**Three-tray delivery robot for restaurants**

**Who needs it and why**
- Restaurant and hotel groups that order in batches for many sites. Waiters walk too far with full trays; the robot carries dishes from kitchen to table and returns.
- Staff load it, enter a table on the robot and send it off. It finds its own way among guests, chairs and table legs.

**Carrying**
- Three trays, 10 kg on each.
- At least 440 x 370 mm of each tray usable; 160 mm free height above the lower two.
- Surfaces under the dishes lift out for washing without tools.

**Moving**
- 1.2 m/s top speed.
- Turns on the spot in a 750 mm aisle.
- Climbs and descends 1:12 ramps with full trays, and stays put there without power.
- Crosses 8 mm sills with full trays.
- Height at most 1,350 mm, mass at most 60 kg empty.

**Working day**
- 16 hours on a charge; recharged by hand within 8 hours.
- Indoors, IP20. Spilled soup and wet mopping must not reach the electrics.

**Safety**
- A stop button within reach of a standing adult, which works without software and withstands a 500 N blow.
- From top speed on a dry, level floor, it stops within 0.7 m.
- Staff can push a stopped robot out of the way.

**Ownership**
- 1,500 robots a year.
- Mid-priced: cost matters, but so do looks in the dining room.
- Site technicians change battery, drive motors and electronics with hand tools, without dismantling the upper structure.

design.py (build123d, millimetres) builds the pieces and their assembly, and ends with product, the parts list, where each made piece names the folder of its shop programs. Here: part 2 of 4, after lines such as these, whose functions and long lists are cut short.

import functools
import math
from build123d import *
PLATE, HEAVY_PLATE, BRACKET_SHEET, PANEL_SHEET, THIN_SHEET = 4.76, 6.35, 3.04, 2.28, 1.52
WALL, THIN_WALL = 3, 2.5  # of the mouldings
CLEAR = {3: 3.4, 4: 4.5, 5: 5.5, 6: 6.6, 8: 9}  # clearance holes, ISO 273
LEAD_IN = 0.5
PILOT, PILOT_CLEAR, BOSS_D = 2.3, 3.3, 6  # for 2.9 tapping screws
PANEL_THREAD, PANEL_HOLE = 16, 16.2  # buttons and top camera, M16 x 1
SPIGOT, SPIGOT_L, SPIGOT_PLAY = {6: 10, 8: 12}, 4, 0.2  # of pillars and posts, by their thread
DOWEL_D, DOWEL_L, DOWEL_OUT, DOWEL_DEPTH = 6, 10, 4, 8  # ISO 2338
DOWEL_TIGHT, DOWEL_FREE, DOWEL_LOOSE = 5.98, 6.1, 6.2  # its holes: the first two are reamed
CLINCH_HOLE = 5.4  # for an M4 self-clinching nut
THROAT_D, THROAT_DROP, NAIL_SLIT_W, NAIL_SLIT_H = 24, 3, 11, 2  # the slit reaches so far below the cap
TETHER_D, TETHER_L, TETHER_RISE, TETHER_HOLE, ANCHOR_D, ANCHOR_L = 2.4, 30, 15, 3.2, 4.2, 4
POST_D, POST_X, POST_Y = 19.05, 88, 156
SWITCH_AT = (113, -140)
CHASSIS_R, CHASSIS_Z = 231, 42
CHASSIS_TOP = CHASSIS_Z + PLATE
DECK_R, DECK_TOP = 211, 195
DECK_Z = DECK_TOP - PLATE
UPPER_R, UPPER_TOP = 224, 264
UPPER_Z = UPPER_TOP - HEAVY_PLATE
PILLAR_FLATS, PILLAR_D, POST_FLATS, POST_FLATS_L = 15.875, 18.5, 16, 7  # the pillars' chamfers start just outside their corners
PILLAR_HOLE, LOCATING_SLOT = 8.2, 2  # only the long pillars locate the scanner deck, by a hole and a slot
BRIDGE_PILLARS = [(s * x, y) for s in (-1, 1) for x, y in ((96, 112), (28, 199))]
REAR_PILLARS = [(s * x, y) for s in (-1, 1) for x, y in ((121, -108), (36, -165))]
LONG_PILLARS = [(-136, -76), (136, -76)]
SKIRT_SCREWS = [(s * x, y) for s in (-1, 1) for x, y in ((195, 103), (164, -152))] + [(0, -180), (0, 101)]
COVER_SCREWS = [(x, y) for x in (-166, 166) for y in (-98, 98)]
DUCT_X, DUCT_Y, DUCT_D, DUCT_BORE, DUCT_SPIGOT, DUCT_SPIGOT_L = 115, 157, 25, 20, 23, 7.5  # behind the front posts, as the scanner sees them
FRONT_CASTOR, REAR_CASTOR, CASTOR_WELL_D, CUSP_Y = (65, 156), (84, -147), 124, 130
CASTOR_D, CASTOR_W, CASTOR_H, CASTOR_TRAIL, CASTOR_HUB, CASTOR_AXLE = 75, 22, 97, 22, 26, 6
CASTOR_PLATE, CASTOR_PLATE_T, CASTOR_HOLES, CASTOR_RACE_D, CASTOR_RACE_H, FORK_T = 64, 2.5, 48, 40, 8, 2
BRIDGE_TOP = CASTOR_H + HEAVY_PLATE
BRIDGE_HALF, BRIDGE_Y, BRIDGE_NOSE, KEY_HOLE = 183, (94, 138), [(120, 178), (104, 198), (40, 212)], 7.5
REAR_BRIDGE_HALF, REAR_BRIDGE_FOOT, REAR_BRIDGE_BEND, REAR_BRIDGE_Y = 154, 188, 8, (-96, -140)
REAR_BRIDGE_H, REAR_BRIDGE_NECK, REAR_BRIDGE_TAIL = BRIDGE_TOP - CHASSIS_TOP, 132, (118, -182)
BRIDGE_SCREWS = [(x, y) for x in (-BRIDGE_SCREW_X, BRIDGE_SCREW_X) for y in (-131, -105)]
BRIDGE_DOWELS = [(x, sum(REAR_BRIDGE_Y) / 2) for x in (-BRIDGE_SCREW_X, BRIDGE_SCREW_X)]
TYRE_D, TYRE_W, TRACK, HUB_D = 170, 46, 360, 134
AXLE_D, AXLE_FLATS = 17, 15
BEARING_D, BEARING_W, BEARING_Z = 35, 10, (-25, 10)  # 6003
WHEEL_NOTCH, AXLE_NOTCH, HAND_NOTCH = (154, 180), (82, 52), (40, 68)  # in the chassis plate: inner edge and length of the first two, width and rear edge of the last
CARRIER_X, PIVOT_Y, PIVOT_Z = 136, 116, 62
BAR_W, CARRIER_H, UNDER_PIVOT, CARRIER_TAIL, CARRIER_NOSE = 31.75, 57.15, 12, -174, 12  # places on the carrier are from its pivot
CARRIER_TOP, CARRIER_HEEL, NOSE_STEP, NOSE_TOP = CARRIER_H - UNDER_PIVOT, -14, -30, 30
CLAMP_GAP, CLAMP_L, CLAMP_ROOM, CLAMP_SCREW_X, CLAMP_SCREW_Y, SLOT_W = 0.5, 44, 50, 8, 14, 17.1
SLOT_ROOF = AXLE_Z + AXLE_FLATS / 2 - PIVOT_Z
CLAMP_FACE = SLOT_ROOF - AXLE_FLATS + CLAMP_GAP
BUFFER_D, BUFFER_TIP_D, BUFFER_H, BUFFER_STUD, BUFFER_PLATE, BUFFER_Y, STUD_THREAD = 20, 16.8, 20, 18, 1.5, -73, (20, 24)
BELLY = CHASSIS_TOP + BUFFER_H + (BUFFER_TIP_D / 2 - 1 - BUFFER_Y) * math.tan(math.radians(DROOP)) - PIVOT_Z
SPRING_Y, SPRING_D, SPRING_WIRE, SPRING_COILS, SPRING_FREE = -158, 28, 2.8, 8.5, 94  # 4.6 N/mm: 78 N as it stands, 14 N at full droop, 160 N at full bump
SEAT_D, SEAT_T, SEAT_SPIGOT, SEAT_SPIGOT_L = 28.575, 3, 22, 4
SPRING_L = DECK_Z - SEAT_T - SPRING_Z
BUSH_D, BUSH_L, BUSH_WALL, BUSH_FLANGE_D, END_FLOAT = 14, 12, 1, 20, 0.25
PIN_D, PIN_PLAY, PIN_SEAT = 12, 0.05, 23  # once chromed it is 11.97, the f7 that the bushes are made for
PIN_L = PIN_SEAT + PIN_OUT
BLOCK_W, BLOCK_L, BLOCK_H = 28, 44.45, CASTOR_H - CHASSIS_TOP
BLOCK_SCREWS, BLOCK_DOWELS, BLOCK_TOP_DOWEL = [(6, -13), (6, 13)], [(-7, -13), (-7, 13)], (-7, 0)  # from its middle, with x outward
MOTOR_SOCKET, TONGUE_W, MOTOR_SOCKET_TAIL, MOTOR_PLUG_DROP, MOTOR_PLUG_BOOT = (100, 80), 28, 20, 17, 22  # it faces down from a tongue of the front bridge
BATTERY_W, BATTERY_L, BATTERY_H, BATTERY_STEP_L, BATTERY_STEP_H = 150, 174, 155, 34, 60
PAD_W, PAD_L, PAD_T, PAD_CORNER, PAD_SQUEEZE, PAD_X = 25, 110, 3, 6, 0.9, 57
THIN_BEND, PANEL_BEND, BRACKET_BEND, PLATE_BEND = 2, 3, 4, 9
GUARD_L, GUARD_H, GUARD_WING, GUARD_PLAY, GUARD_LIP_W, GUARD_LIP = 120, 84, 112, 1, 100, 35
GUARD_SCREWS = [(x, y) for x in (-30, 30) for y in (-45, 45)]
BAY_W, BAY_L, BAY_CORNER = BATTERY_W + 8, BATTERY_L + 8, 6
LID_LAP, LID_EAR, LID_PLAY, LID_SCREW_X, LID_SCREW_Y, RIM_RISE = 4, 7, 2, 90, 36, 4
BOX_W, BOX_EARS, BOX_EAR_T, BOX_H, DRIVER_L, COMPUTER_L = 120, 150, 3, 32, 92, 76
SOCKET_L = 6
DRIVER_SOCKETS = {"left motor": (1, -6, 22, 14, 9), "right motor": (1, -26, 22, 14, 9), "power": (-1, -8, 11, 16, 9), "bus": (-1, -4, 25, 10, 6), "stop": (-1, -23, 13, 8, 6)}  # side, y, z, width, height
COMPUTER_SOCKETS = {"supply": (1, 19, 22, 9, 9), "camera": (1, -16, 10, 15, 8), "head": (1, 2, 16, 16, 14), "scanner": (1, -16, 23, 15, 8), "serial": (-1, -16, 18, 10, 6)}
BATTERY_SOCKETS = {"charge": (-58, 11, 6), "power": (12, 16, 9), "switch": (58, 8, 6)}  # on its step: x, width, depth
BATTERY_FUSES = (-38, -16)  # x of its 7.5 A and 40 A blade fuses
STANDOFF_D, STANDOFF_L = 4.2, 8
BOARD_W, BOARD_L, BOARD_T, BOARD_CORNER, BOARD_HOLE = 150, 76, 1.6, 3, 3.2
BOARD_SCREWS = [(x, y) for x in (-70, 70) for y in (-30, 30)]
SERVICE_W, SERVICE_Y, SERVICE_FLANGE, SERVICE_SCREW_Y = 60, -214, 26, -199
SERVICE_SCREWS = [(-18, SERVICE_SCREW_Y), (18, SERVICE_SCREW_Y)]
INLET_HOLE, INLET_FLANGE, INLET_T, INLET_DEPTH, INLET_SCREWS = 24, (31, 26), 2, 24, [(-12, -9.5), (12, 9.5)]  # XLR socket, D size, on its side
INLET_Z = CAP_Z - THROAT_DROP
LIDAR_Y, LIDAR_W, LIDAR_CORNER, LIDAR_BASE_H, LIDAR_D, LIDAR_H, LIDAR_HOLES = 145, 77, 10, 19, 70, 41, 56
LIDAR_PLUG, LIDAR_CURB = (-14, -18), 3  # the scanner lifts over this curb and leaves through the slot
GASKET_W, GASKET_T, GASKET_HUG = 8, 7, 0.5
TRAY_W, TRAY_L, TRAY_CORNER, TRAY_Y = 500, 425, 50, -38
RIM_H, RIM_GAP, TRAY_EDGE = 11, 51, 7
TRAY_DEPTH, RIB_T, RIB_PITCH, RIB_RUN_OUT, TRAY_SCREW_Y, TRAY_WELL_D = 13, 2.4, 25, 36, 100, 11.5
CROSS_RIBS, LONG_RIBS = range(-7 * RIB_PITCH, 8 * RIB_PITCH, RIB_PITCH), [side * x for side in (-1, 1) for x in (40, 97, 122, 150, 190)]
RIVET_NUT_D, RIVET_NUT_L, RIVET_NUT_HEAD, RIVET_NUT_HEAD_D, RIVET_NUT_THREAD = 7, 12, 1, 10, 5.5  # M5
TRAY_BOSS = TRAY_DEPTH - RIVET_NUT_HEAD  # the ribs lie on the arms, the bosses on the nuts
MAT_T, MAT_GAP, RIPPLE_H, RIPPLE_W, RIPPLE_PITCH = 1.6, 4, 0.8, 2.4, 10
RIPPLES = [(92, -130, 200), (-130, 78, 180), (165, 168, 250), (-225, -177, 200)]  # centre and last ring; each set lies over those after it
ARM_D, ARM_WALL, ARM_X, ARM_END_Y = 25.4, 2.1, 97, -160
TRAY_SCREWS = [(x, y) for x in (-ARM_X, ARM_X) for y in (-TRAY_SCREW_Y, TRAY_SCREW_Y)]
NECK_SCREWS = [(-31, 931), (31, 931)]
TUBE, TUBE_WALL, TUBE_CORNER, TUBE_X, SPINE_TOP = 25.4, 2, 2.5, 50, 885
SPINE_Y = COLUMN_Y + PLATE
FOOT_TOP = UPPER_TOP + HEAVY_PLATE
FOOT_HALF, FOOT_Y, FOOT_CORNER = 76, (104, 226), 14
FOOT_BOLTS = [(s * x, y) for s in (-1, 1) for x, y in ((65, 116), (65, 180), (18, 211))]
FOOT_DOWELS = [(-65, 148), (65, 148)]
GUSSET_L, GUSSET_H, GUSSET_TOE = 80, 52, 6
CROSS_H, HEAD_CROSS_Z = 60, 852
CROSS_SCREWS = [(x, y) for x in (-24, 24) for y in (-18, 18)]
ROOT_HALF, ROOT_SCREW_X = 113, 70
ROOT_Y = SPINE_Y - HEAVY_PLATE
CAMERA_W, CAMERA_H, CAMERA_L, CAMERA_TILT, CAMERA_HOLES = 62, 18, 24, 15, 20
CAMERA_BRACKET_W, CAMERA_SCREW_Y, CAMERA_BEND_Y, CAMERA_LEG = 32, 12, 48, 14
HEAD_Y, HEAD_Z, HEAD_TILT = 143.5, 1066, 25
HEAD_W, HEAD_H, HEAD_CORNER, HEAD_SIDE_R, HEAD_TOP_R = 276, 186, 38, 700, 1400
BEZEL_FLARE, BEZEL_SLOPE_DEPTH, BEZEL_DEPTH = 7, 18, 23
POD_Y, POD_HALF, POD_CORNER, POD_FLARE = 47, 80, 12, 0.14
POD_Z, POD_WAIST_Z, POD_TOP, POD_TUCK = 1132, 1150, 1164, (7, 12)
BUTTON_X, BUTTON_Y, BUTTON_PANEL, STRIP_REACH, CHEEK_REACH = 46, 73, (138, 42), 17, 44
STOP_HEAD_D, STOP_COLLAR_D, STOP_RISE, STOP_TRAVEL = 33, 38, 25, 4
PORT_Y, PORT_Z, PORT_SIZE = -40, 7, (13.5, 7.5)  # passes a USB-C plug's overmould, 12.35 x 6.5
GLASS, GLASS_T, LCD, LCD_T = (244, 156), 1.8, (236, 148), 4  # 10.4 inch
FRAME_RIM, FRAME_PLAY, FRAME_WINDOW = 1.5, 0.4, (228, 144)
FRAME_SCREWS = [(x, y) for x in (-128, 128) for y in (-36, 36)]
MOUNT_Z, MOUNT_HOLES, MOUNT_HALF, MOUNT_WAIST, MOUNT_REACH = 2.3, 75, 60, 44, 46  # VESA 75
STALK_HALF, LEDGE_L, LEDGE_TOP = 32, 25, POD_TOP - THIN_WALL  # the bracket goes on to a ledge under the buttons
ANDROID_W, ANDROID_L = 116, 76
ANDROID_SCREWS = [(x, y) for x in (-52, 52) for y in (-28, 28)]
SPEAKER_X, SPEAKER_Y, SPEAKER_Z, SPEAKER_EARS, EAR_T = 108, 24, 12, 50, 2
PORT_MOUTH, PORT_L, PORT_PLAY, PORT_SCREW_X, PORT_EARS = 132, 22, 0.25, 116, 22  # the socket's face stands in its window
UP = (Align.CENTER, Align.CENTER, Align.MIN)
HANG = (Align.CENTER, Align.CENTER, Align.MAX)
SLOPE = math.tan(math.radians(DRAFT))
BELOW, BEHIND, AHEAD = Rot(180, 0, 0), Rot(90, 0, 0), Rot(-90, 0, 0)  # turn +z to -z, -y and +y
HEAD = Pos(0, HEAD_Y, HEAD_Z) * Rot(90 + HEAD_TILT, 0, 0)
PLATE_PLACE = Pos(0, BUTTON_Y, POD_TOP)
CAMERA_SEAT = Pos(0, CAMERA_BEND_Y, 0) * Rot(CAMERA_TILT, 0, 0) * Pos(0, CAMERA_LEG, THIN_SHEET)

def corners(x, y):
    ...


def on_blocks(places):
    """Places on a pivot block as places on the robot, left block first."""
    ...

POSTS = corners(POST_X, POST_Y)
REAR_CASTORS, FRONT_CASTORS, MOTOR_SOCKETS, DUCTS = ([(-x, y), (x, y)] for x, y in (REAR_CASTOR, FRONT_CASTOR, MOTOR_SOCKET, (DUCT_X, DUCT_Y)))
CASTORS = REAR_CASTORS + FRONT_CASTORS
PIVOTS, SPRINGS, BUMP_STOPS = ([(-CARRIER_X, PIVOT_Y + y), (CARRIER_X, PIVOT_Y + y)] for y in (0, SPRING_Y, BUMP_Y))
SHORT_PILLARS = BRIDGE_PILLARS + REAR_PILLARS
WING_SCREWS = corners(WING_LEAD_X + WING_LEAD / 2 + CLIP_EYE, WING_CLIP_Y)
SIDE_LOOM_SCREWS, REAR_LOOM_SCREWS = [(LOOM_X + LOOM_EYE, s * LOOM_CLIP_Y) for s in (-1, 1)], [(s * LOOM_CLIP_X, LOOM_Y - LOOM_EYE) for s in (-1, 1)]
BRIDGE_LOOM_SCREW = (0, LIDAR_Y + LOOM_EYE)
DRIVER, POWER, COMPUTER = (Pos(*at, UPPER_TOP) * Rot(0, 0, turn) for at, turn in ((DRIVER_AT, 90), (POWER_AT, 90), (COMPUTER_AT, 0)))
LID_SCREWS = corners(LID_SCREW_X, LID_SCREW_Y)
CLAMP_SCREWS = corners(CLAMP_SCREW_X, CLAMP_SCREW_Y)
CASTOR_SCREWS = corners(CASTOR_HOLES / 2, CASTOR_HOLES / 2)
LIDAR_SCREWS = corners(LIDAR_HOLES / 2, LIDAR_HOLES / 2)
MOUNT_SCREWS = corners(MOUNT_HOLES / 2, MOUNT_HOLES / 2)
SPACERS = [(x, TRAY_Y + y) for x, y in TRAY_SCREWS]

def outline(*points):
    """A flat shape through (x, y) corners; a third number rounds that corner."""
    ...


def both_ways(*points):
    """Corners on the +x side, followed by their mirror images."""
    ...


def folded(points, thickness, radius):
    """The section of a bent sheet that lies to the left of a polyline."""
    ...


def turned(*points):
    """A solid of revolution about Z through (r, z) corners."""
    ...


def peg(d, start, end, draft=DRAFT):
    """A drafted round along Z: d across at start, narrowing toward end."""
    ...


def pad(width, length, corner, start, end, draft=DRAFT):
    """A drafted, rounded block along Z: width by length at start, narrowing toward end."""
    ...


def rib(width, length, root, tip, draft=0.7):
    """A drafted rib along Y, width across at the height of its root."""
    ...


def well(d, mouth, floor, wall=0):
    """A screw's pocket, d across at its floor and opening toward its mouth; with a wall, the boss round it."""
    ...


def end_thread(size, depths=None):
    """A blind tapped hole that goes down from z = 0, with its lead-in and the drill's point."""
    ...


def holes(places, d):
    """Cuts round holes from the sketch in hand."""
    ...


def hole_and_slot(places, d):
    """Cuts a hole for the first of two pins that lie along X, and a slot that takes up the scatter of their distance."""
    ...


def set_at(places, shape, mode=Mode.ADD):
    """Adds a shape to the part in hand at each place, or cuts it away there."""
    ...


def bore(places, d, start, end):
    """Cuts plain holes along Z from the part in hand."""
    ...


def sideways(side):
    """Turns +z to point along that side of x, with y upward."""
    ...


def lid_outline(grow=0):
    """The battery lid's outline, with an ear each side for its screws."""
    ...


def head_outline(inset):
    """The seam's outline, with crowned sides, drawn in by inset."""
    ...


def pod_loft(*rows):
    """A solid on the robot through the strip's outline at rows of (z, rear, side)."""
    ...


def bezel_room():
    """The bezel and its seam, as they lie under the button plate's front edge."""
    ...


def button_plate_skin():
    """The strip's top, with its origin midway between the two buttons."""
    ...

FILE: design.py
def make_button_plate():
    local, under = PLATE_PLACE.inverse(), POD_TOP - THIN_WALL
    with BuildPart() as cheeks:  # close the gap between trough and bezel
        add(local * pod_loft((POD_WAIST_Z - 3, 0.4, 0.4), (under, 0.2, 0.2)))
        add(local * pod_loft((POD_WAIST_Z - 3, 1.7, 1.7), (under, 1.9, 1.9)), mode=Mode.SUBTRACT)
        with Locations(local * HEAD * Pos(0, 0, -0.3)):
            Box(HEAD_W, 2 * HEAD_H, STRIP_REACH, align=HANG, mode=Mode.INTERSECT)
        add(pad(HEAD_W, 2 * CHEEK_REACH, 5, -THIN_WALL, -20), mode=Mode.INTERSECT)
        add(bezel_room(), mode=Mode.SUBTRACT)
    with BuildPart() as plate:
        add(button_plate_skin())
        add(cheeks.part)
        set_at([(0, POD_Y - BUTTON_Y + THIN_WALL + 1)], pad(2 * POD_HALF - 30, 1.6, 0.5, -THIN_WALL, -THIN_WALL - 2))  # locating rib
        bore([(-BUTTON_X, 0), (BUTTON_X, 0)], PANEL_HOLE, -THIN_WALL, 0)
    return plate.part


# Trays: z = 0 is the top of the floor


@functools.cache
def tray_skin():
    inset = WALL + TRAY_EDGE * SLOPE
    with BuildPart() as skin:
        add(pad(TRAY_W, TRAY_L, TRAY_CORNER, -TRAY_EDGE, RIM_H))
        add(pad(TRAY_W - 2 * inset + 2 * RIM_H * SLOPE, TRAY_L - 2 * inset + 2 * RIM_H * SLOPE, TRAY_CORNER - WALL, RIM_H, 0), mode=Mode.SUBTRACT)
        set_at(corners(TRAY_W / 2, TRAY_L / 2), pad(2 * RIM_GAP + 3, 2 * RIM_GAP + 3, 4, RIM_H, 0, 6), Mode.SUBTRACT)  # the rims stop short of the corners
        fillet([e for e in skin.edges().group_by(Axis.Z)[-1] if e.length < 2 * WALL], 3)
    return skin.part


def tray_wells():
    return [Pos(*place) * well(TRAY_WELL_D, 0, WALL - TRAY_BOSS) for place in TRAY_SCREWS]


def make_tray():
    boss = peg(TRAY_WELL_D + 2 * THIN_WALL + 2 * (TRAY_BOSS - WALL) * SLOPE, -WALL, -TRAY_BOSS)
    across, along = Rot(0, 0, 90) * rib(RIB_T, TRAY_W - WALL, -WALL, -TRAY_DEPTH), rib(RIB_T, TRAY_L - WALL, -WALL, -TRAY_DEPTH)
    with BuildPart() as room:  # the ribs run out toward the edges, and keep clear of the nuts
        for z, inset in ((-WALL, 2), (1 - TRAY_EDGE, 2.2), (-TRAY_DEPTH, RIB_RUN_OUT)):
            with BuildSketch(Plane.XY.offset(z)):
                RectangleRounded(TRAY_W - 2 * inset, TRAY_L - 2 * inset, TRAY_CORNER - inset)
        loft(ruled=True)
        set_at(TRAY_SCREWS, peg(TRAY_WELL_D + 3, -TRAY_DEPTH, -WALL), Mode.SUBTRACT)
    with BuildPart() as ribs:
        add([Pos(0, y) * across for y in CROSS_RIBS] + [Pos(x, 0) * along for x in LONG_RIBS])
        add(room.part, mode=Mode.INTERSECT)
    with BuildPart() as tray:
        add(tray_skin())
        add(pad(TRAY_W - 2 * WALL, TRAY_L - 2 * WALL, TRAY_CORNER - WALL, -TRAY_EDGE, -WALL), mode=Mode.SUBTRACT)
        set_at(TRAY_SCREWS, boss)
        add(tray_wells(), mode=Mode.SUBTRACT)
        bore(TRAY_SCREWS, CLEAR[5], -TRAY_DEPTH, 0)
        add(ribs.part)
    return tray.part


def make_mat():
    width, length, corner = TRAY_W - 2 * MAT_GAP, TRAY_L - 2 * MAT_GAP, TRAY_CORNER - MAT_GAP
    ridges = []
    for k, (x, y, last) in enumerate(RIPPLES):
        with BuildSketch() as free:
            RectangleRounded(width - 4, length - 4, corner - 2)
            for earlier in RIPPLES[:k]:
                holes([earlier[:2]], 2 * earlier[2] + RIPPLE_PITCH)
        for radius in range(RIPPLE_PITCH, last + 1, RIPPLE_PITCH):
            with BuildSketch() as ring:
                with Locations((x, y)):
                    Circle(radius + RIPPLE_W / 2)
                    Circle(radius - RIPPLE_W / 2, mode=Mode.SUBTRACT)
            ridges += [f for f in (ring.sketch & free.sketch or Sketch()).faces() if f.area > 12]
    with BuildPart() as mat:
        with BuildSketch():
            RectangleRounded(width, length, corner)
        extrude(amount=MAT_T)
        extrude([Pos(0, 0, MAT_T) * f for f in ridges], RIPPLE_H, dir=(0, 0, 1))
    return mat.part


# Chassis plates and sheet metal: each lies on z = 0


def around(places, offsets):
    return [(x + u, y + v) for x, y in places for u, v in offsets]


DECK_LIDAR_SCREWS = around([(0, LIDAR_Y)], LIDAR_SCREWS)
PILLAR_SEAT, POST_SEAT, DUCT_SEAT = (d + SPIGOT_PLAY for d in (SPIGOT[6], SPIGOT[8], DUCT_SPIGOT))


def make_chassis_plate():
    (x, y), reach, outside = FRONT_CASTOR, CASTOR_WELL_D / 2, CHASSIS_R + 10
    (wheel_x, wheel_l), (axle_x, axle_l), (hand_w, hand_y) = WHEEL_NOTCH, AXLE_NOTCH, HAND_NOTCH
    with BuildPart() as plate:
        with BuildSketch() as blank:
            Circle(CHASSIS_R)
            holes(CASTORS, CASTOR_WELL_D)
            with Locations(*[Location((1.25 * u, 1.25 * v, 0), (0, 0, math.degrees(math.atan2(v, u)))) for u, v in REAR_CASTORS]):
                Rectangle(reach, 0.7 * CASTOR_WELL_D, mode=Mode.SUBTRACT)  # the wells open to the rim
            add(outline(*both_ways((x, CUSP_Y), (x + reach, y), (x + reach, outside))), mode=Mode.SUBTRACT)
            with Locations(*[(u, (hand_y + y) / 2) for u, _ in MOTOR_SOCKETS]):  # a hand reaches each motor's plug
                Rectangle(hand_w, y - hand_y, mode=Mode.SUBTRACT)
            for inner, length in ((wheel_x, wheel_l), (axle_x, axle_l)):  # each hub motor comes out downward, 5 clear of its tyre at each end
                with GridLocations(inner + outside, 0, 2, 1):
                    Rectangle(outside - inner, length, mode=Mode.SUBTRACT)
            fillet([v for v in blank.vertices() if round(v.Y, 3) not in (y, REAR_CASTOR[1])], 4)
            holes(on_blocks(BLOCK_SCREWS) + BRIDGE_SCREWS, CLEAR[6])
            holes(LONG_PILLARS, PILLAR_SEAT)
            holes(on_blocks(BLOCK_DOWELS), DOWEL_FREE)
            hole_and_slot(BRIDGE_DOWELS, DOWEL_LOOSE)
            holes(GUARD_SCREWS, CLEAR[4])
            holes(SERVICE_SCREWS, CLEAR[3])
            holes(SKIRT_SCREWS, 4)
        extrude(amount=PLATE)
    return plate.part


def make_scanner_deck():
    with BuildPart() as plate:
        with BuildSketch():
            Circle(DECK_R)
            RectangleRounded(BAY_W, BAY_L, BAY_CORNER, mode=Mode.SUBTRACT)
            holes(POSTS, POST_SEAT)
            hole_and_slot(LONG_PILLARS, PILLAR_SEAT)
            holes(SHORT_PILLARS, PILLAR_HOLE)
            holes(SPRINGS, 6)
            holes(BUMP_STOPS, CLEAR[6])
            holes(SERVICE_SCREWS + DECK_LIDAR_SCREWS, CLEAR[3])
            holes(DUCTS, DUCT_SEAT)
            holes([SWITCH_AT], PANEL_HOLE + 4)
            holes(around([(0, LIDAR_Y)], [LIDAR_PLUG]), 14)
            holes(LID_SCREWS, CLINCH_HOLE)
        extrude(amount=PLATE)
    return plate.part


def make_upper_deck():
    with BuildPart() as plate:
        with BuildSketch():
            Circle(UPPER_R)
            add(lid_outline(LID_PLAY), mode=Mode.SUBTRACT)
            holes(POSTS, POST_SEAT)
            holes(DUCTS, DUCT_SEAT)
            holes(FOOT_BOLTS, 6)
            holes(FOOT_DOWELS, DOWEL_TIGHT)
            holes(SPACERS, 5)
            holes(COVER_SCREWS + SIDE_LOOM_SCREWS + REAR_LOOM_SCREWS, 4)
            holes([unit * Pos(x, y, -UPPER_TOP) for unit in (DRIVER, POWER, COMPUTER) for x, y in BOARD_SCREWS], 3)
        extrude(amount=HEAVY_PLATE)
    return plate.part


def hat(half, foot, height, thickness, radius):
    """A top-hat section whose feet lie on z = 0; half and height are outside sizes."""
    inside, ceiling = half - thickness, height - thickness
    return folded([(-foot, 0), (-inside, 0), (-inside, ceiling), (inside, ceiling), (inside, 0), (foot, 0)], thickness, radius)


def valley(half, wing, height, thickness, radius):
    """The same upside down: its floor lies on z = 0."""
    under = height - thickness
    return folded([(-wing, under), (-half, under), (-half, 0), (half, 0), (half, under), (wing, under)], thickness, radius)


def make_castor_bridge():
    """Lies on the two pivot blocks, over the front castors; a tongue each side holds a motor's socket."""
    (rear, front), (x, y), half = BRIDGE_Y, MOTOR_SOCKET, TONGUE_W / 2
    tongue = [(x - half, rear, 4), (x - half, y - half, 8), (x + half, y - half, 8), (x + half, rear, 4)]
    with BuildPart() as bridge:
        with BuildSketch():
            add(outline(*both_ways(*tongue, (BRIDGE_HALF, rear, 4), (BRIDGE_HALF, front, 10), *[(*corner, 10) for corner in BRIDGE_NOSE])))
            holes(BRIDGE_PILLARS, PILLAR_SEAT)
            holes(around(FRONT_CASTORS, CASTOR_SCREWS), 6)
            holes(on_blocks(BLOCK_SCREWS), CLEAR[6])
            hole_and_slot(on_blocks([BLOCK_TOP_DOWEL]), DOWEL_LOOSE)
            holes(MOTOR_SOCKETS, PANEL_HOLE)
            holes(DECK_LIDAR_SCREWS, KEY_HOLE)  # a long key reaches the scanner's screws
            holes([BRIDGE_LOOM_SCREW], 4)
        extrude(amount=HEAVY_PLATE)
    return bridge.part


def make_rear_bridge():
    front, rear = REAR_BRIDGE_Y
    with BuildPart() as bridge:
        with BuildSketch(Plane.XZ):
            add(hat(REAR_BRIDGE_HALF, REAR_BRIDGE_FOOT, REAR_BRIDGE_H, HEAVY_PLATE, REAR_BRIDGE_BEND))
        extrude(amount=CHASSIS_R)
        with BuildSketch():
            add(outline(*both_ways((*REAR_BRIDGE_TAIL, 10), (REAR_BRIDGE_NECK, rear, 4), (REAR_BRIDGE_FOOT, rear, 12), (REAR_BRIDGE_FOOT, front, 5))))
            holes(REAR_PILLARS, PILLAR_SEAT)
            holes(BRIDGE_SCREWS + around(REAR_CASTORS, CASTOR_SCREWS), 6)
            holes(BRIDGE_DOWELS, DOWEL_TIGHT)
        extrude(amount=REAR_BRIDGE_H, mode=Mode.INTERSECT)
    return bridge.part


def make_battery_guard():
    """An open tray that the pack is lowered into; its wings carry the leads that run fore and aft."""
    half, reach = (size / 2 + GUARD_PLAY + PANEL_SHEET for size in (BATTERY_W, BATTERY_L))
    with BuildPart() as guard:
        with BuildSketch(Plane.XZ):
            add(valley(half, GUARD_WING, GUARD_H, PANEL_SHEET, PANEL_BEND))
        extrude(amount=GUARD_L / 2, both=True)
        with BuildSketch(Plane.YZ):  # lips at the pack's ends
            add(folded([(-reach, GUARD_LIP), (-reach, 0), (reach, 0), (reach, GUARD_LIP)], PANEL_SHEET, PANEL_BEND))
        extrude(amount=GUARD_LIP_W / 2, both=True)
        fillet([guard.edges().filter_by(Axis.Z).sort_by_distance((x, y, 0))[0] for x, y in corners(GUARD_LIP_W / 2, GUARD_L / 2)], 10)
        fillet([e for e in guard.edges().filter_by(Axis.Z) if abs(e.center().X) > GUARD_WING - 1], 6)
        bore(GUARD_SCREWS + WING_SCREWS, 4, 0, GUARD_H)
    return guard.part


def make_battery_lid():
    with BuildPart() as lid:
        with BuildSketch():
            add(lid_outline())
            holes(LID_SCREWS, CLEAR[4])
        extrude(amount=BRACKET_SHEET)
    return lid.part


def make_battery_pad():
    with BuildPart() as foam:
        with BuildSketch():
            RectangleRounded(PAD_W, PAD_L, PAD_CORNER)
        extrude(amount=PAD_T)
    return foam.part


def make_scanner_gasket():
    """Stretched round the scanner's base, and pressed on the deck by the drum."""
    with BuildPart() as foam:
        with BuildSketch():
            RectangleRounded(LIDAR_W + 2 * GASKET_W, LIDAR_W + 2 * GASKET_W, LIDAR_CORNER + GASKET_W)
            RectangleRounded(LIDAR_W - 2 * GASKET_HUG, LIDAR_W - 2 * GASKET_HUG, LIDAR_CORNER - GASKET_HUG, mode=Mode.SUBTRACT)
        extrude(amount=GASKET_T)
    return foam.part


def make_service_bracket():
    height = DECK_Z - CHASSIS_TOP
    with BuildPart() as bracket:
        with BuildSketch(Plane.YZ):
            add(folded([(SERVICE_FLANGE, height), (0, height), (0, 0), (SERVICE_FLANGE, 0)], BRACKET_SHEET, BRACKET_BEND))
        extrude(amount=SERVICE_W / 2, both=True)
        bore([(x, y - SERVICE_Y) for x, y in SERVICE_SCREWS], 3, 0, height)
        with BuildSketch(Plane.XZ):
            with Locations((0, INLET_Z - CHASSIS_TOP)):
                Circle(INLET_HOLE / 2)
                with Locations(*INLET_SCREWS):
                    Circle(3 / 2)
                with Locations((0, THROAT_DROP + TETHER_RISE)):  # room for the cap's tether
                    Circle(CLEAR[5] / 2)
        extrude(amount=-BRACKET_SHEET, mode=Mode.SUBTRACT)
    return bracket.part


# Turned pieces: each stands on z = 0, those with spigots by their lower shoulder


def spigoted(d, length, spigot, reach, flat_top=False):
    """A round between two shoulders, with a spigot beyond each, or beyond the lower one only."""
    shoulder = [(d / 2 - LEAD_IN, 0), (d / 2, -LEAD_IN)]
    end = [(0, reach), (spigot / 2 - LEAD_IN, reach), (spigot / 2, reach - LEAD_IN), (spigot / 2, 0), *shoulder]
    return turned(*[(r, -z) for r, z in end], *[(r, length + z) for r, z in reversed([(0, 0), *shoulder] if flat_top else end)])


def tapped_post(d, length, thread, flat_top=False):
    with BuildPart() as post:
        add(spigoted(d, length, SPIGOT[thread], SPIGOT_L, flat_top))
        set_at([Pos(0, 0, length if flat_top else length + SPIGOT_L), Pos(0, 0, -SPIGOT_L) * BELOW], end_thread(thread), Mode.SUBTRACT)
    return post.part


def make_slot_post():
    with BuildPart() as post:
        add(tapped_post(POST_D, UPPER_Z - DECK_TOP, 8))
        with GridLocations(POST_FLATS + POST_D, 0, 2, 1):  # spanner flats under the drum's top
            Box(POST_D, POST_D, POST_FLATS_L, align=UP, mode=Mode.SUBTRACT)
    return post.part


def pillar(length, flat_top=False):
    """From hexagon bar, which a spanner holds."""
    with BuildPart() as bar:
        add(tapped_post(PILLAR_D, length, 6, flat_top))
        with BuildSketch():
            RegularPolygon(PILLAR_FLATS / 2, 6, major_radius=False)
        extrude(amount=length + SPIGOT_L, both=True, mode=Mode.INTERSECT)
    return bar.part


def make_short_pillar():
    return pillar(DECK_Z - BRIDGE_TOP, flat_top=True)


def make_long_pillar():
    return pillar(DECK_Z - CHASSIS_TOP)


DUCT_L = UPPER_Z - DECK_TOP - SPIGOT_PLAY


def make_cable_duct():
    """Takes leads across the slot, and passes their plugs; its spigots line the holes in both decks."""
    with BuildPart() as duct:
        add(spigoted(DUCT_D, DUCT_L, DUCT_SPIGOT, DUCT_SPIGOT_L))
        bore([(0, 0)], DUCT_BORE, -DUCT_SPIGOT_L, DUCT_L + DUCT_SPIGOT_L)
        add([mouth(DUCT_BORE, -DUCT_SPIGOT_L, -1), mouth(DUCT_BORE, DUCT_L + DUCT_SPIGOT_L, 1)], mode=Mode.SUBTRACT)
    return duct.part


def make_pivot_pin():
    """One thread draws it into its seat, the other holds the washer that keeps the carrier on."""
    with BuildPart() as pin:
        Cylinder((PIN_D - PIN_PLAY) / 2, PIN_L, align=UP)
        chamfer(pin.edges().filter_by(GeomType.CIRCLE), LEAD_IN)
        set_at([Pos(0, 0, PIN_L), BELOW], end_thread(6), Mode.SUBTRACT)
    return pin.part


def make_spring_seat():
    """Centres one end of a spring, and keeps its steel off the aluminium."""
    flange, spigot, top = SEAT_D / 2, SEAT_SPIGOT / 2, SEAT_T + SEAT_SPIGOT_L
    with BuildPart() as seat:
        add(turned((0, 0), (flange, 0), (flange, SEAT_T - LEAD_IN), (flange - LEAD_IN, SEAT_T), (spigot, SEAT_T), (spigot, top - LEAD_IN), (spigot - LEAD_IN, top), (0, top)))
        bore([(0, 0)], CLEAR[6], 0, top)
    return seat.part


def make_spring():
    return sleeve(SPRING_D, SPRING_D - 2 * SPRING_WIRE, SPRING_L)


# Suspension: the pivot runs along X

SUNK_HEAD = {3: 6.72}  # ISO 10642
CARRIER_CLAMP_SCREWS = around([(0, -PIVOT_Y)], CLAMP_SCREWS)


def mouth(d, z, way, width=LEAD_IN):
    """The lead-in of a hole that opens at z, upward (1) or downward (-1)."""
    return turned((0, z), (d / 2 + width, z), (d / 2, z - way * width), (0, z - way * width))


def seat(d, depth):
    """A flat-bottomed hole that goes down from z = 0, with its lead-in."""
    return turned((0, 0), (d / 2 + LEAD_IN, 0), (d / 2, -LEAD_IN), (d / 2, -depth), (0, -depth))

def make_pivot_block():
    """Stands on z = 0, between chassis plate and front bridge; the pin stands out of its inner face, at -x."""
    inner_face = Pos(-BLOCK_W / 2, 0, PIVOT_Z - CHASSIS_TOP) * sideways(-1)
    with BuildPart() as block:
        Box(BLOCK_W, BLOCK_L, BLOCK_H, align=UP)
        set_at([inner_face], seat(PIN_D, PIN_SEAT), Mode.SUBTRACT)  # H7
        bore([inner_face], CLEAR[6], -BLOCK_W, 0)
        set_at([face for x, y in BLOCK_SCREWS for face in (Pos(x, y) * BELOW, Pos(x, y, BLOCK_H))], end_thread(6), Mode.SUBTRACT)
        set_at([*[Pos(*place) * BELOW for place in BLOCK_DOWELS], Pos(*BLOCK_TOP_DOWEL, BLOCK_H)], seat(DOWEL_TIGHT, DOWEL_DEPTH), Mode.SUBTRACT)
    return block.part


def make_wheel_carrier():
    """A trailing arm, with its origin on the pivot: its nose passes under the bridge, the axle is clamped under it, and the spring stands on its tail."""
    axle, clamp_end = -PIVOT_Y, CLAMP_ROOM / 2 - PIVOT_Y
    flanks = [Pos(side * BAR_W / 2, 0, 0) * sideways(side) for side in (-1, 1)]
    with BuildPart() as carrier:
        with BuildSketch(Plane.YZ):
            add(outline((CARRIER_TAIL, CLAMP_FACE), (clamp_end, CLAMP_FACE), (clamp_end, BELLY), (CARRIER_HEEL, BELLY), (CARRIER_HEEL, -UNDER_PIVOT), (CARRIER_NOSE, -UNDER_PIVOT),
                        (CARRIER_NOSE, NOSE_TOP), (NOSE_STEP, NOSE_TOP), (NOSE_STEP, CARRIER_TOP), (CARRIER_TAIL, CARRIER_TOP)))
        extrude(amount=BAR_W / 2, both=True)
        with Locations((0, axle, SLOT_ROOF)):  # the axle's upper flat bears on its roof
            Box(BAR_W, SLOT_W, AXLE_FLATS, align=HANG, mode=Mode.SUBTRACT)
        chamfer([e for e in carrier.edges().filter_by(Axis.X) if abs(e.center().Y - axle) < SLOT_W and e.center().Z < CLAMP_FACE + 1], LEAD_IN)
        bore(flanks[:1], BUSH_D, -BAR_W, 0)  # H7 for the bushes
        set_at(flanks, mouth(BUSH_D, 0, 1, BUSH_WALL), Mode.SUBTRACT)
        set_at([Pos(x, y, CLAMP_FACE) * BELOW for x, y in CARRIER_CLAMP_SCREWS], end_thread(5), Mode.SUBTRACT)
        set_at([Pos(0, BUFFER_Y, BELLY) * BELOW], end_thread(6, STUD_THREAD), Mode.SUBTRACT)
        set_at([Pos(0, SPRING_Y, CARRIER_TOP)], end_thread(6), Mode.SUBTRACT)
    return carrier.part


def make_axle_cap():
    with BuildPart() as cap:
        with BuildSketch():
            RectangleRounded(BAR_W, CLAMP_L, 4)
            holes(CLAMP_SCREWS, CLEAR[5])
        extrude(amount=HEAVY_PLATE)
    return cap.part


def sleeve(d, inside, length):
    with BuildPart() as tube:
        with BuildSketch():
            Circle(d / 2)
            Circle(inside / 2, mode=Mode.SUBTRACT)
        extrude(amount=length)
    return tube.part


# Spine, tray arms and brackets: MIG welded where they are joined

UPRIGHT_L = SPINE_TOP - FOOT_TOP
ARM_L = ROOT_Y - ARM_END_Y
ARM_HOLES = [ROOT_Y - TRAY_Y - y for y in (-TRAY_SCREW_Y, TRAY_SCREW_Y)]  # from the root
CAMERA_SCREWS = [(0, -CAMERA_SCREW_Y), (0, CAMERA_SCREW_Y)]
CAMERA_EARS = [(-CAMERA_HOLES / 2, 0), (CAMERA_HOLES / 2, 0)]


def make_upright():
    with BuildPart() as tube:
        with BuildSketch():
            RectangleRounded(TUBE, TUBE, TUBE_CORNER)
            RectangleRounded(TUBE - 2 * TUBE_WALL, TUBE - 2 * TUBE_WALL, TUBE_CORNER - TUBE_WALL, mode=Mode.SUBTRACT)
        extrude(amount=UPRIGHT_L)
    return tube.part


def make_spine_foot():
    rear, front = FOOT_Y
    with BuildPart() as foot:
        with BuildSketch():
            add(outline(*both_ways((FOOT_HALF, rear, 6), (FOOT_HALF, front - FOOT_CORNER, 6), (FOOT_HALF - FOOT_CORNER, front, 6))))
            holes(FOOT_BOLTS, CLEAR[6])
            holes(FOOT_DOWELS, DOWEL_LOOSE)
        extrude(amount=HEAVY_PLATE)
    return foot.part


def make_gusset():
    with BuildPart() as gusset:
        with BuildSketch():
            add(outline((-4, 0), (0, 4), (0, GUSSET_H), (-GUSSET_TOE, GUSSET_H, 3), (-GUSSET_L, GUSSET_TOE, 3), (-GUSSET_L, 0)))  # its heel clears the upright's bead
        extrude(amount=PLATE)
    return gusset.part


def make_cross_plate():
    with BuildPart() as plate:
        with BuildSketch():
            Rectangle(2 * TUBE_X - TUBE, CROSS_H)
            holes(CROSS_SCREWS, 6)
            holes(CAMERA_SCREWS, 4)
        extrude(amount=HEAVY_PLATE)
    return plate.part


def make_root_plate():
    with BuildPart() as plate:
        with BuildSketch():
            RectangleRounded(2 * ROOT_HALF, CROSS_H, 12)
            holes(CROSS_SCREWS, CLEAR[6])
            holes([(-ARM_X, 0), (ARM_X, 0)], 6.6)  # vents for the welded arms
            holes([(-ROOT_SCREW_X, 0), (ROOT_SCREW_X, 0)], 4)
        extrude(amount=HEAVY_PLATE)
    return plate.part


def make_tray_arm():
    with BuildPart() as arm:
        add(sleeve(ARM_D, ARM_D - 2 * ARM_WALL, ARM_L))
        with Locations(*[Pos(0, 0, z) * AHEAD for z in ARM_HOLES]):
            Cylinder(RIVET_NUT_D / 2, ARM_D, align=UP, mode=Mode.SUBTRACT)
    return arm.part


MOUNT_PLACE = Pos(0, SPINE_Y, HEAD_CROSS_Z) * BEHIND
MOUNT_HEAD = MOUNT_PLACE.inverse() * HEAD * Pos(0, 0, MOUNT_Z)  # the leaning face, as the bracket sees it
MOUNT_BEND_Y = MOUNT_HEAD.position.Y - MOUNT_HEAD.position.Z / math.tan(math.radians(HEAD_TILT))


def make_head_bracket():
    """Its ledge takes a blow on the stop button straight to the spine."""
    foot, top, outside = 2 - CROSS_H / 2, LEDGE_TOP - HEAD_CROSS_Z, MOUNT_HALF + 4
    knee, tip = (top - MOUNT_BEND_Y) * math.tan(math.radians(HEAD_TILT)), SPINE_Y - BUTTON_Y + LEDGE_L / 2
    ledge = MOUNT_PLACE.inverse() * Pos(0, BUTTON_Y, LEDGE_TOP)
    with BuildPart() as bracket:
        with BuildSketch(Plane.YZ):
            add(folded([(foot, 0), (MOUNT_BEND_Y, 0), (top, knee), (top, tip)], PLATE, PLATE_BEND))
        extrude(amount=MOUNT_HALF, both=True)
        with BuildSketch(Plane(MOUNT_HEAD)):  # the waist that passes through the neck
            for side in (-1, 1):
                add(outline((side * MOUNT_WAIST, -HEAD_H - 80), (side * MOUNT_WAIST, -MOUNT_REACH - 20, 10), (side * outside, -MOUNT_REACH), (side * outside, -HEAD_H - 80)))
        extrude(amount=HEAD_H, both=True, mode=Mode.SUBTRACT)
        with BuildSketch(Plane(MOUNT_HEAD)):  # the stalk, with the buttons' leads beside it
            for side in (-1, 1):
                add(outline((side * STALK_HALF, HEAD_H / 2), (side * STALK_HALF, MOUNT_REACH, 5), (side * outside, MOUNT_REACH), (side * outside, HEAD_H / 2)))
        extrude(amount=PLATE + 1, both=True, mode=Mode.SUBTRACT)
        with BuildSketch(Plane(ledge)):
            for side in (-1, 1):
                add(outline((side * STALK_HALF, 2 * LEDGE_L), (side * STALK_HALF, LEDGE_L / 2, 1.5), (side * outside, LEDGE_L / 2), (side * outside, 2 * LEDGE_L)))
            with GridLocations(2 * BUTTON_X, 0, 2, 1):
                Circle(PANEL_HOLE / 2)
        extrude(amount=LEDGE_L, both=True, mode=Mode.SUBTRACT)
        bore(CROSS_SCREWS, CLEAR[6], 0, PLATE)
        bore([(x, z - HEAD_CROSS_Z) for x, z in NECK_SCREWS], 4, 0, PLATE)
        bore([MOUNT_HEAD * Pos(*p) for p in MOUNT_SCREWS], CLEAR[4], 0, PLATE)
        bore([MOUNT_HEAD * Pos(*p) for p in ANDROID_SCREWS], STANDOFF_D, 0, PLATE)
    return bracket.part


def make_camera_bracket():
    top = (CAMERA_SEAT * Pos(0, CAMERA_H / 2, -THIN_SHEET)).position
    with BuildPart() as bracket:
        with BuildSketch(Plane.YZ):
            add(folded([(-CAMERA_SCREW_Y - 8, 0), (CAMERA_BEND_Y, 0), (top.Y, top.Z)], THIN_SHEET, THIN_BEND))
        extrude(amount=CAMERA_BRACKET_W / 2, both=True)
        bore(CAMERA_SCREWS, CLEAR[4], 0, THIN_SHEET)
        bore([CAMERA_SEAT * Pos(*p) for p in CAMERA_EARS], CLEAR[3], -THIN_SHEET, 0)
    return bracket.part


def screen_frame_blank():
    with BuildPart() as blank:
        with BuildSketch():
            add(head_outline(FRAME_RIM + FRAME_PLAY - BEZEL_FLARE))
            RectangleRounded(*FRAME_WINDOW, 3, mode=Mode.SUBTRACT)
        extrude(amount=PANEL_SHEET)
    return blank.part


def make_screen_frame():
    """Carries the display on its back, and comes off with it; its face is z = 0."""
    sink = SUNK_HEAD[3] / 2
    with BuildPart() as frame:
        add(screen_frame_blank())
        bore(FRAME_SCREWS, CLEAR[3], 0, PANEL_SHEET)
        set_at(FRAME_SCREWS, turned((0, 0), (sink, 0), (0, sink)), Mode.SUBTRACT)
    return frame.part




def make_controller_board():
    with BuildPart() as board:
        with BuildSketch():
            RectangleRounded(BOARD_W, BOARD_L, BOARD_CORNER)
            holes(BOARD_SCREWS, BOARD_HOLE)
        extrude(amount=BOARD_T)
    return board.part


def make_power_board():
    return make_controller_board()


# Bought: hub motor with its brake, with Z outward along its axle from the middle of the tyre

AXLE_SHOULDER = CARRIER_X + BAR_W / 2 - TRACK / 2
AXLE_END = AXLE_SHOULDER - BAR_W - 1
STATOR_D, STATOR_W, RING_D, SIDE_COVER = 117, 24, 125, 3.5
BEARING_RING_D = 22.8
BRAKE_CAP_D, BRAKE_CAP_Z, BRAKE_CAP_WALL, BRAKE_Z, BRAKE_DISC_T = 86, 40, 2, TYRE_W / 2 - 1, 2
BRAKE_END = BRAKE_CAP_Z - BRAKE_CAP_WALL - 1


def make_hub_stator():
    with BuildPart() as stator:
        add(turned((0, -4), (30, -4), (42, -STATOR_W / 2), (STATOR_D / 2, -STATOR_W / 2), (STATOR_D / 2, STATOR_W / 2), (42, STATOR_W / 2), (30, 4), (0, 4)))
        with PolarLocations(STATOR_D / 2, 27):  # slots between the teeth
            Box(12, 2.5, STATOR_W, mode=Mode.SUBTRACT)
        low, high, seat = BEARING_Z[0] + BEARING_W, BEARING_Z[1], AXLE_D / 2
        add(turned((0, AXLE_END), (seat - LEAD_IN, AXLE_END), (seat, AXLE_END + LEAD_IN), (seat, low), (seat + 2, low), (seat + 2, high), (seat, high), (seat, BRAKE_END), (0, BRAKE_END)))
        with Locations(*[(0, side * (AXLE_FLATS + AXLE_D) / 2, AXLE_END) for side in (-1, 1)]):
            Box(AXLE_D, AXLE_D, AXLE_SHOULDER - AXLE_END, align=UP, mode=Mode.SUBTRACT)
        bore([(0, 0)], 7, AXLE_END, AXLE_END + 6)  # the lead comes out here
    return stator.part


def make_hub_rotor():
    half, seat, boss = TYRE_W / 2, BEARING_D / 2, BEARING_D / 2 + 4
    (inner, outer), cap = BEARING_Z, BRAKE_CAP_D / 2
    with BuildPart() as rotor:
        add(turned((0, BRAKE_CAP_Z), (cap, BRAKE_CAP_Z, 3), (cap, BRAKE_Z), (HUB_D / 2, BRAKE_Z), (HUB_D / 2, 1 - half), (boss + 6, 1 - half), (boss + 3, inner - 1.5), (seat - 3, inner - 1.5), (seat - 3, inner), (seat, inner),
                   (seat, inner + BEARING_W), (boss, inner + BEARING_W), (boss, 1 - half + SIDE_COVER), (RING_D / 2, 1 - half + SIDE_COVER), (RING_D / 2, half - 1 - SIDE_COVER), (boss, half - 1 - SIDE_COVER), (boss, outer), (seat, outer),
                   (seat, outer + BEARING_W), (seat - 3, outer + BEARING_W), (seat - 3, BRAKE_Z), (cap - BRAKE_CAP_WALL, BRAKE_Z), (cap - BRAKE_CAP_WALL, BRAKE_CAP_Z - BRAKE_CAP_WALL), (0, BRAKE_CAP_Z - BRAKE_CAP_WALL)))
    return rotor.part


def make_hub_brake_disc():
    """The lining, which turns with the rotor."""
    return sleeve(BRAKE_CAP_D - 2 * BRAKE_CAP_WALL - 2, 50, BRAKE_DISC_T)


def make_hub_brake_magnet():
    """Coil, springs and armature, fast on the axle; as the coil holds it, 0.2 off the lining."""
    return sleeve(BRAKE_CAP_D - 2 * BRAKE_CAP_WALL - 2, AXLE_D, BRAKE_END - BRAKE_Z - BRAKE_DISC_T - 0.2)


def make_hub_magnets():
    with BuildPart() as magnets:
        set_at([(0, 0, -STATOR_W / 2)], sleeve(RING_D, STATOR_D + 1.5, STATOR_W))
        with PolarLocations(STATOR_D / 2, 30):
            Box(6, 1, STATOR_W, mode=Mode.SUBTRACT)
    return magnets.part


def make_hub_encoder():
    return sleeve(56, AXLE_D + 4, 3)


def make_tyre():
    half, tread = TYRE_W / 2, TYRE_D / 2
    with BuildPart() as tyre:
        add(turned((HUB_D / 2, -half), (tread, -half, 10), (tread, half, 10), (HUB_D / 2, half)))
        set_at([(0, 0, -8), (0, 0, 6)], sleeve(TYRE_D + 2, TYRE_D - 4, 2), Mode.SUBTRACT)
    return tyre.part


def make_bearing_inner():
    return sleeve(BEARING_RING_D, AXLE_D, BEARING_W)


def make_bearing_outer():
    return sleeve(BEARING_D, BEARING_RING_D + 0.4, BEARING_W)


def make_bush():
    """Steel-backed and lined with PTFE, as pressed in: it takes its size from its seat."""
    shank, inside, outside = BUSH_WALL - BUSH_L, PIN_D / 2, BUSH_D / 2
    return turned((inside, BUSH_WALL, 0.9), (BUSH_FLANGE_D / 2, BUSH_WALL), (BUSH_FLANGE_D / 2, 0), (outside, 0), (outside, shank + 0.6), (outside - 0.2, shank), (inside, shank))


def make_buffer_stud():
    rim = BUFFER_D / 2 - 1
    return turned((0, -BUFFER_PLATE), (rim, -BUFFER_PLATE), (rim, 0), (3, 0), (3, BUFFER_STUD - 0.6), (2.4, BUFFER_STUD), (0, BUFFER_STUD))


def make_buffer():
    rim = BUFFER_D / 2 - 1
    return turned((0, -BUFFER_H), (BUFFER_TIP_D / 2, -BUFFER_H, 1.2), (BUFFER_D / 2, 0), (rim, 0), (rim, -BUFFER_PLATE), (0, -BUFFER_PLATE))


# Bought: plate castor, hanging from z = 0 with its wheel trailing at -x

FORK_TOP, CASTOR_AXLE_Z = -CASTOR_PLATE_T - CASTOR_RACE_H, CASTOR_D / 2 - CASTOR_H
CASTOR_WHEEL_PLACE = Pos(-CASTOR_TRAIL, 0, CASTOR_AXLE_Z) * BEHIND


def make_castor_plate():
    rivet = FORK_TOP - FORK_T - 0.2
    with BuildPart() as plate:
        with BuildSketch():
            RectangleRounded(CASTOR_PLATE, CASTOR_PLATE, 6)
            holes(CASTOR_SCREWS, 6.4)
        extrude(amount=-CASTOR_PLATE_T)
        add(turned((0, -CASTOR_PLATE_T), (0.36 * CASTOR_RACE_D, -CASTOR_PLATE_T), (0.46 * CASTOR_RACE_D, FORK_TOP + 4.2), (4, FORK_TOP + 4.2), (4, rivet), (6, rivet), (4, rivet - 2), (0, rivet - 2)))  # upper race and king pin
    return plate.part


def make_castor_fork():
    with BuildPart() as fork:
        with BuildSketch(Plane.YZ):
            with Locations((0, FORK_TOP - CASTOR_H)):
                RectangleRounded(CASTOR_HUB + 2 * FORK_T, 2 * CASTOR_H, 2.5 * FORK_T)
                RectangleRounded(CASTOR_HUB, 2 * CASTOR_H - 2 * FORK_T, 1.5 * FORK_T, mode=Mode.SUBTRACT)
        extrude(amount=CASTOR_D, both=True)
        with BuildSketch(Plane.XZ):
            race = CASTOR_RACE_D / 2
            add(outline((race, FORK_TOP), (race, FORK_TOP - 8, 4), (2 - CASTOR_TRAIL, CASTOR_AXLE_Z - 14, 8), (-CASTOR_TRAIL - 12, CASTOR_AXLE_Z - 4, 8), (-race, FORK_TOP)))
        extrude(amount=CASTOR_D, both=True, mode=Mode.INTERSECT)
        add(turned((0, FORK_TOP), (race, FORK_TOP), (0.92 * race, FORK_TOP + 4), (0, FORK_TOP + 4)))  # lower race
        bore([(0, 0)], 8.2, FORK_TOP - FORK_T, 0)
        with Locations(CASTOR_WHEEL_PLACE):
            Cylinder(CASTOR_AXLE / 2, CASTOR_HUB + 2 * FORK_T + 8)
        for side in (-1, 1):  # bolt head and nut
            with BuildSketch(Plane(CASTOR_WHEEL_PLACE).offset(side * (CASTOR_HUB / 2 + FORK_T))):
                RegularPolygon(5, 6, major_radius=False)
            extrude(amount=side * 4)
    return fork.part


def make_castor_wheel():
    half, hub, rim, inside = CASTOR_W / 2, CASTOR_HUB / 2 - 0.2, CASTOR_D / 2, CASTOR_AXLE / 2 + 0.05
    side = [(inside, hub), (8, hub), (8, 4), (rim - 10, 4), (rim - 9, half), (rim, half, 5)]
    return turned(*side, *[(p[0], -p[1], *p[2:]) for p in reversed(side)])


# Bought: battery, electronics and sensors

STEP_Y, STEP_Z = (BATTERY_L - BATTERY_STEP_L) / 2, BATTERY_H - BATTERY_STEP_H
CAMERA_SOCKET = (-22, -CAMERA_H / 2 - 3, CAMERA_L / 2)


def socket(width, height):
    """A keyed socket's housing, standing on z = 0."""
    with BuildPart() as housing:
        Box(width, height, SOCKET_L, align=UP)
        with Locations((0, 0, SOCKET_L)):
            Box(width - 2, height - 2, 1, align=HANG, mode=Mode.SUBTRACT)
        with Locations((0, height / 2, 0)):
            Box(3, 2, SOCKET_L, align=UP)
    return housing.part


def make_battery():
    """Sockets and fuses face up from a step at its front; it is lifted by the bar in its top."""
    with BuildPart() as pack:
        Box(BATTERY_W, BATTERY_L, BATTERY_H, align=UP)
        fillet(pack.edges(), 3)
        with Locations((0, STEP_Y, STEP_Z)):
            Box(BATTERY_W, BATTERY_STEP_L, BATTERY_STEP_H, align=UP, mode=Mode.SUBTRACT)
        for x, width, depth in BATTERY_SOCKETS.values():
            set_at([(x, STEP_Y, STEP_Z)], socket(width, depth))
        set_at([(x, STEP_Y, STEP_Z) for x in BATTERY_FUSES], pad(7, 21, 2, 0, 12))
        add(pad(80, 70, 10, BATTERY_H, BATTERY_H - 30), mode=Mode.SUBTRACT)
        with Locations((0, 0, BATTERY_H)):
            Box(82, 16, 9, align=HANG)
    return pack.part


def finned_box(length, sockets):
    with BuildPart() as box:
        with BuildSketch():
            RectangleRounded(BOX_EARS, length, 4)
            holes(BOARD_SCREWS, CLEAR[3])
        extrude(amount=BOX_EAR_T)
        Box(BOX_W, length, BOX_H, align=UP)
        with Locations((0, 0, BOX_H)):
            with GridLocations(0, 7, 1, int(length / 7) - 1):
                Box(BOX_W - 16, 4, 5, align=HANG, mode=Mode.SUBTRACT)
        for side, y, z, width, height in sockets.values():
            set_at([Pos(side * BOX_W / 2, y, z) * sideways(side)], socket(width, height))
    return box.part


def make_computer():
    return finned_box(COMPUTER_L, COMPUTER_SOCKETS)


def make_servo_driver():
    return finned_box(DRIVER_L, DRIVER_SOCKETS)


def make_scanner():
    with BuildPart() as scanner:
        add(pad(LIDAR_W, LIDAR_W, LIDAR_CORNER, 0, LIDAR_BASE_H))
        radius = LIDAR_D / 2
        add(turned((0, LIDAR_BASE_H), (radius, LIDAR_BASE_H), (radius, LIDAR_BASE_H + 5), (radius - 1, LIDAR_BASE_H + 6), (radius - 3, LIDAR_H, 3), (0, LIDAR_H)))
        bore(LIDAR_SCREWS, 3, 0, 8)
        set_at([Pos(*LIDAR_PLUG) * BELOW], socket(9, 6))
    return scanner.part


def make_depth_camera():
    with BuildPart() as camera:
        with BuildSketch():
            RectangleRounded(CAMERA_W, CAMERA_H, 5)
        extrude(amount=CAMERA_L)
        bore([(x, 0) for x in (-20, 0, 20)], 9, CAMERA_L - 1, CAMERA_L)
        bore(CAMERA_EARS, 3, 0, 7)
        with Locations(CAMERA_SOCKET):
            Box(9, 3, 6, align=(Align.CENTER, Align.MIN, Align.CENTER))
    return camera.part


def make_android_board():
    """Its parts stand on the -z side, toward the display."""
    with BuildPart() as board:
        with BuildSketch():
            RectangleRounded(ANDROID_W, ANDROID_L, 3)
            holes(ANDROID_SCREWS, BOARD_HOLE)
        extrude(amount=-BOARD_T)
        for x, y, width, length, height in ((10, 0, 28, 28, 8), (-25, -12, 16, 12, 2), (-20, 20, 24, 5, 3), (6, 4 - ANDROID_L / 2, 24, 8, 8), (36, ANDROID_L / 2 - 4, 10, 8, 7), (ANDROID_W / 2 - 4, -2, 8, 40, 7), (4 - ANDROID_W / 2, 14, 8, 8, 7)):
            with Locations((x, y, -BOARD_T)):  # heat sink, radio with its antenna, and sockets
                Box(width, length, height, align=HANG)
    return board.part


def make_display_glass():
    with BuildPart() as glass:
        with BuildSketch():
            RectangleRounded(*GLASS, 6)
        extrude(amount=GLASS_T)
    return glass.part


def make_display_panel():
    with BuildPart() as panel:
        Box(*LCD, LCD_T, align=UP)
        with Locations((-20, -24, LCD_T)):
            Box(24, 6, 2, align=UP)
    return panel.part


def make_speaker():
    """Its ears lie against z = 0."""
    with BuildPart() as speaker:
        with BuildSketch():
            SlotCenterToCenter(SPEAKER_EARS, 8, rotation=90)
            holes([(0, -SPEAKER_EARS / 2), (0, SPEAKER_EARS / 2)], PILOT_CLEAR)
        extrude(amount=-EAR_T)
        add(pad(20, SPEAKER_EARS - 10, 4, 1, -10, 0))
        add(pad(14, SPEAKER_EARS - 18, 6, -11, -9, 0), mode=Mode.SUBTRACT)
    return speaker.part


def make_service_port():
    """A USB-C socket on a lead, with its origin in the middle of its mouth, which faces +x."""
    width, height = (size - 2 * PORT_PLAY for size in PORT_SIZE)
    with BuildPart() as port:
        with BuildSketch(Plane.YZ):
            RectangleRounded(width, height, 0.8)
        extrude(amount=-PORT_L)
        with BuildSketch(Plane.XY.offset(height / 2)):
            with Locations((PORT_SCREW_X - PORT_MOUTH, 0)):
                SlotCenterToCenter(PORT_EARS, 7, rotation=90)
                holes([(0, -PORT_EARS / 2), (0, PORT_EARS / 2)], PILOT_CLEAR)
        extrude(amount=-EAR_T)
        with BuildSketch(Plane.YZ):  # USB Type-C receptacle, round its tongue
            SlotOverall(8.34, 2.56)
            Rectangle(6.7, 0.7, mode=Mode.SUBTRACT)
        extrude(amount=-6.2, mode=Mode.SUBTRACT)
    return port.part


# Bought: panel parts, with the panel's face at z = 0

NUT_FLATS, NUT_H, BUTTON_DEPTH, PLATE_FACE = 18, 3, 30, 0.4
STOP_STEM_D, STOP_COLLAR_H, STOP_DEPTH, STOP_THREAD = 13, 14, 20, 12


def make_panel_nut():
    with BuildPart() as nut:
        with BuildSketch():
            RegularPolygon(NUT_FLATS / 2, 6, major_radius=False)
            Circle(PANEL_THREAD / 2, mode=Mode.SUBTRACT)
        extrude(amount=-NUT_H)
    return nut.part


def make_stop_body():
    barrel = PANEL_THREAD / 2
    with BuildPart() as body:
        add(turned((0, -STOP_DEPTH), (barrel - 0.5, -STOP_DEPTH), (barrel - 0.5, -STOP_THREAD), (barrel, -STOP_THREAD), (barrel, 0), (STOP_COLLAR_D / 2, 0), (STOP_COLLAR_D / 2, 1.5), (12.5, 9, 3), (11.5, STOP_COLLAR_H), (0, STOP_COLLAR_H)))
        bore([(0, 0)], STOP_STEM_D + 0.1, STOP_COLLAR_H - STOP_TRAVEL - 5, STOP_COLLAR_H)
    return body.part


def make_stop_head():
    stem, under, rim = STOP_STEM_D / 2, STOP_COLLAR_H + STOP_TRAVEL, STOP_HEAD_D / 2
    return turned((0, STOP_COLLAR_H - 5), (stem, STOP_COLLAR_H - 5), (stem, under), (rim, under, 1), (rim, under + 4, 2), (rim / 2, STOP_RISE, 20), (0, STOP_RISE))


def make_push_button():
    barrel = PANEL_THREAD / 2
    with BuildPart() as button:
        add(turned((0, 2.3), (6, 2.3, 0.3), (6, 1), (6.3, 1), (6.3, 2), (8.2, 2), (9, 1.2), (9, 0), (barrel, 0), (barrel, -15), (barrel - 1, -15), (barrel - 1, -26), (0, -26)))
        with Locations((-3, 0, -26), (3, 0, -26)):
            Box(0.5, 2.8, BUTTON_DEPTH - 26, align=HANG)
    return button.part


def make_top_camera():
    barrel = PANEL_THREAD / 2
    return turned((0, 0.9), (4, 0.7), (7, 0.1), (8, 1.2), (10, 1.2), (11, 0), (barrel, 0), (barrel, -STOP_THREAD), (barrel - 0.5, -STOP_THREAD), (barrel - 0.5, -STOP_DEPTH), (0, -STOP_DEPTH))


def make_charging_inlet():
    """XLR socket; its flange lies on z = 0 and the plug is pushed in from +z."""
    barrel, body = INLET_HOLE / 2 - 0.2, INLET_DEPTH - 5
    with BuildPart() as inlet:
        with BuildSketch():
            RectangleRounded(*INLET_FLANGE, 3.5)
            holes(INLET_SCREWS, BOARD_HOLE)
        extrude(amount=INLET_T)
        add(turned((0, 0), (barrel, 0), (barrel, -4), (barrel - 2, -4), (barrel - 2, -body), (0, -body)))
        add(sleeve(19.2, 15.8, body - 2).moved(Pos(0, 0, INLET_T + 2 - body)), mode=Mode.SUBTRACT)
        pins = [(-4, 0), (4, 0), (0, -3.8)]
        bore(pins, 2.4, INLET_T - 12, INLET_T)
        set_at(pins, peg(2.4, -body, -INLET_DEPTH, 0))  # solder cups
    return inlet.part


MOTOR_NOSE_D, MOTOR_NOSE_L, LATCH_Z, LATCH_DEPTH = 14, 11, (4, 6.5), 0.5


def latch_groove(play=0):
    """The corners of the motor socket's nose, from its flange outward."""
    (start, end), nose = LATCH_Z, MOTOR_NOSE_D / 2 + play
    return [(nose, start + play), (nose - LATCH_DEPTH, start + LATCH_DEPTH + play), (nose - LATCH_DEPTH, end - LATCH_DEPTH - play), (nose, end - play)]


def make_motor_socket():
    """Its flange lies on z = 0; the plug latches in the groove of its nose, at +z."""
    barrel, nose = PANEL_THREAD / 2, MOTOR_NOSE_D / 2
    with BuildPart() as body:
        add(turned((0, -MOTOR_SOCKET_TAIL), (nose, -MOTOR_SOCKET_TAIL), (nose, -STOP_THREAD), (barrel, -STOP_THREAD), (barrel, 0), (barrel + 2, 0), (barrel + 2, 2), (nose, 2),
                   *latch_groove(), (nose, MOTOR_NOSE_L - LEAD_IN), (nose - LEAD_IN, MOTOR_NOSE_L), (0, MOTOR_NOSE_L)))
        with Locations((0, nose, MOTOR_NOSE_L)):  # keyway
            Box(2, 3, 3, align=HANG, mode=Mode.SUBTRACT)
    return body.part
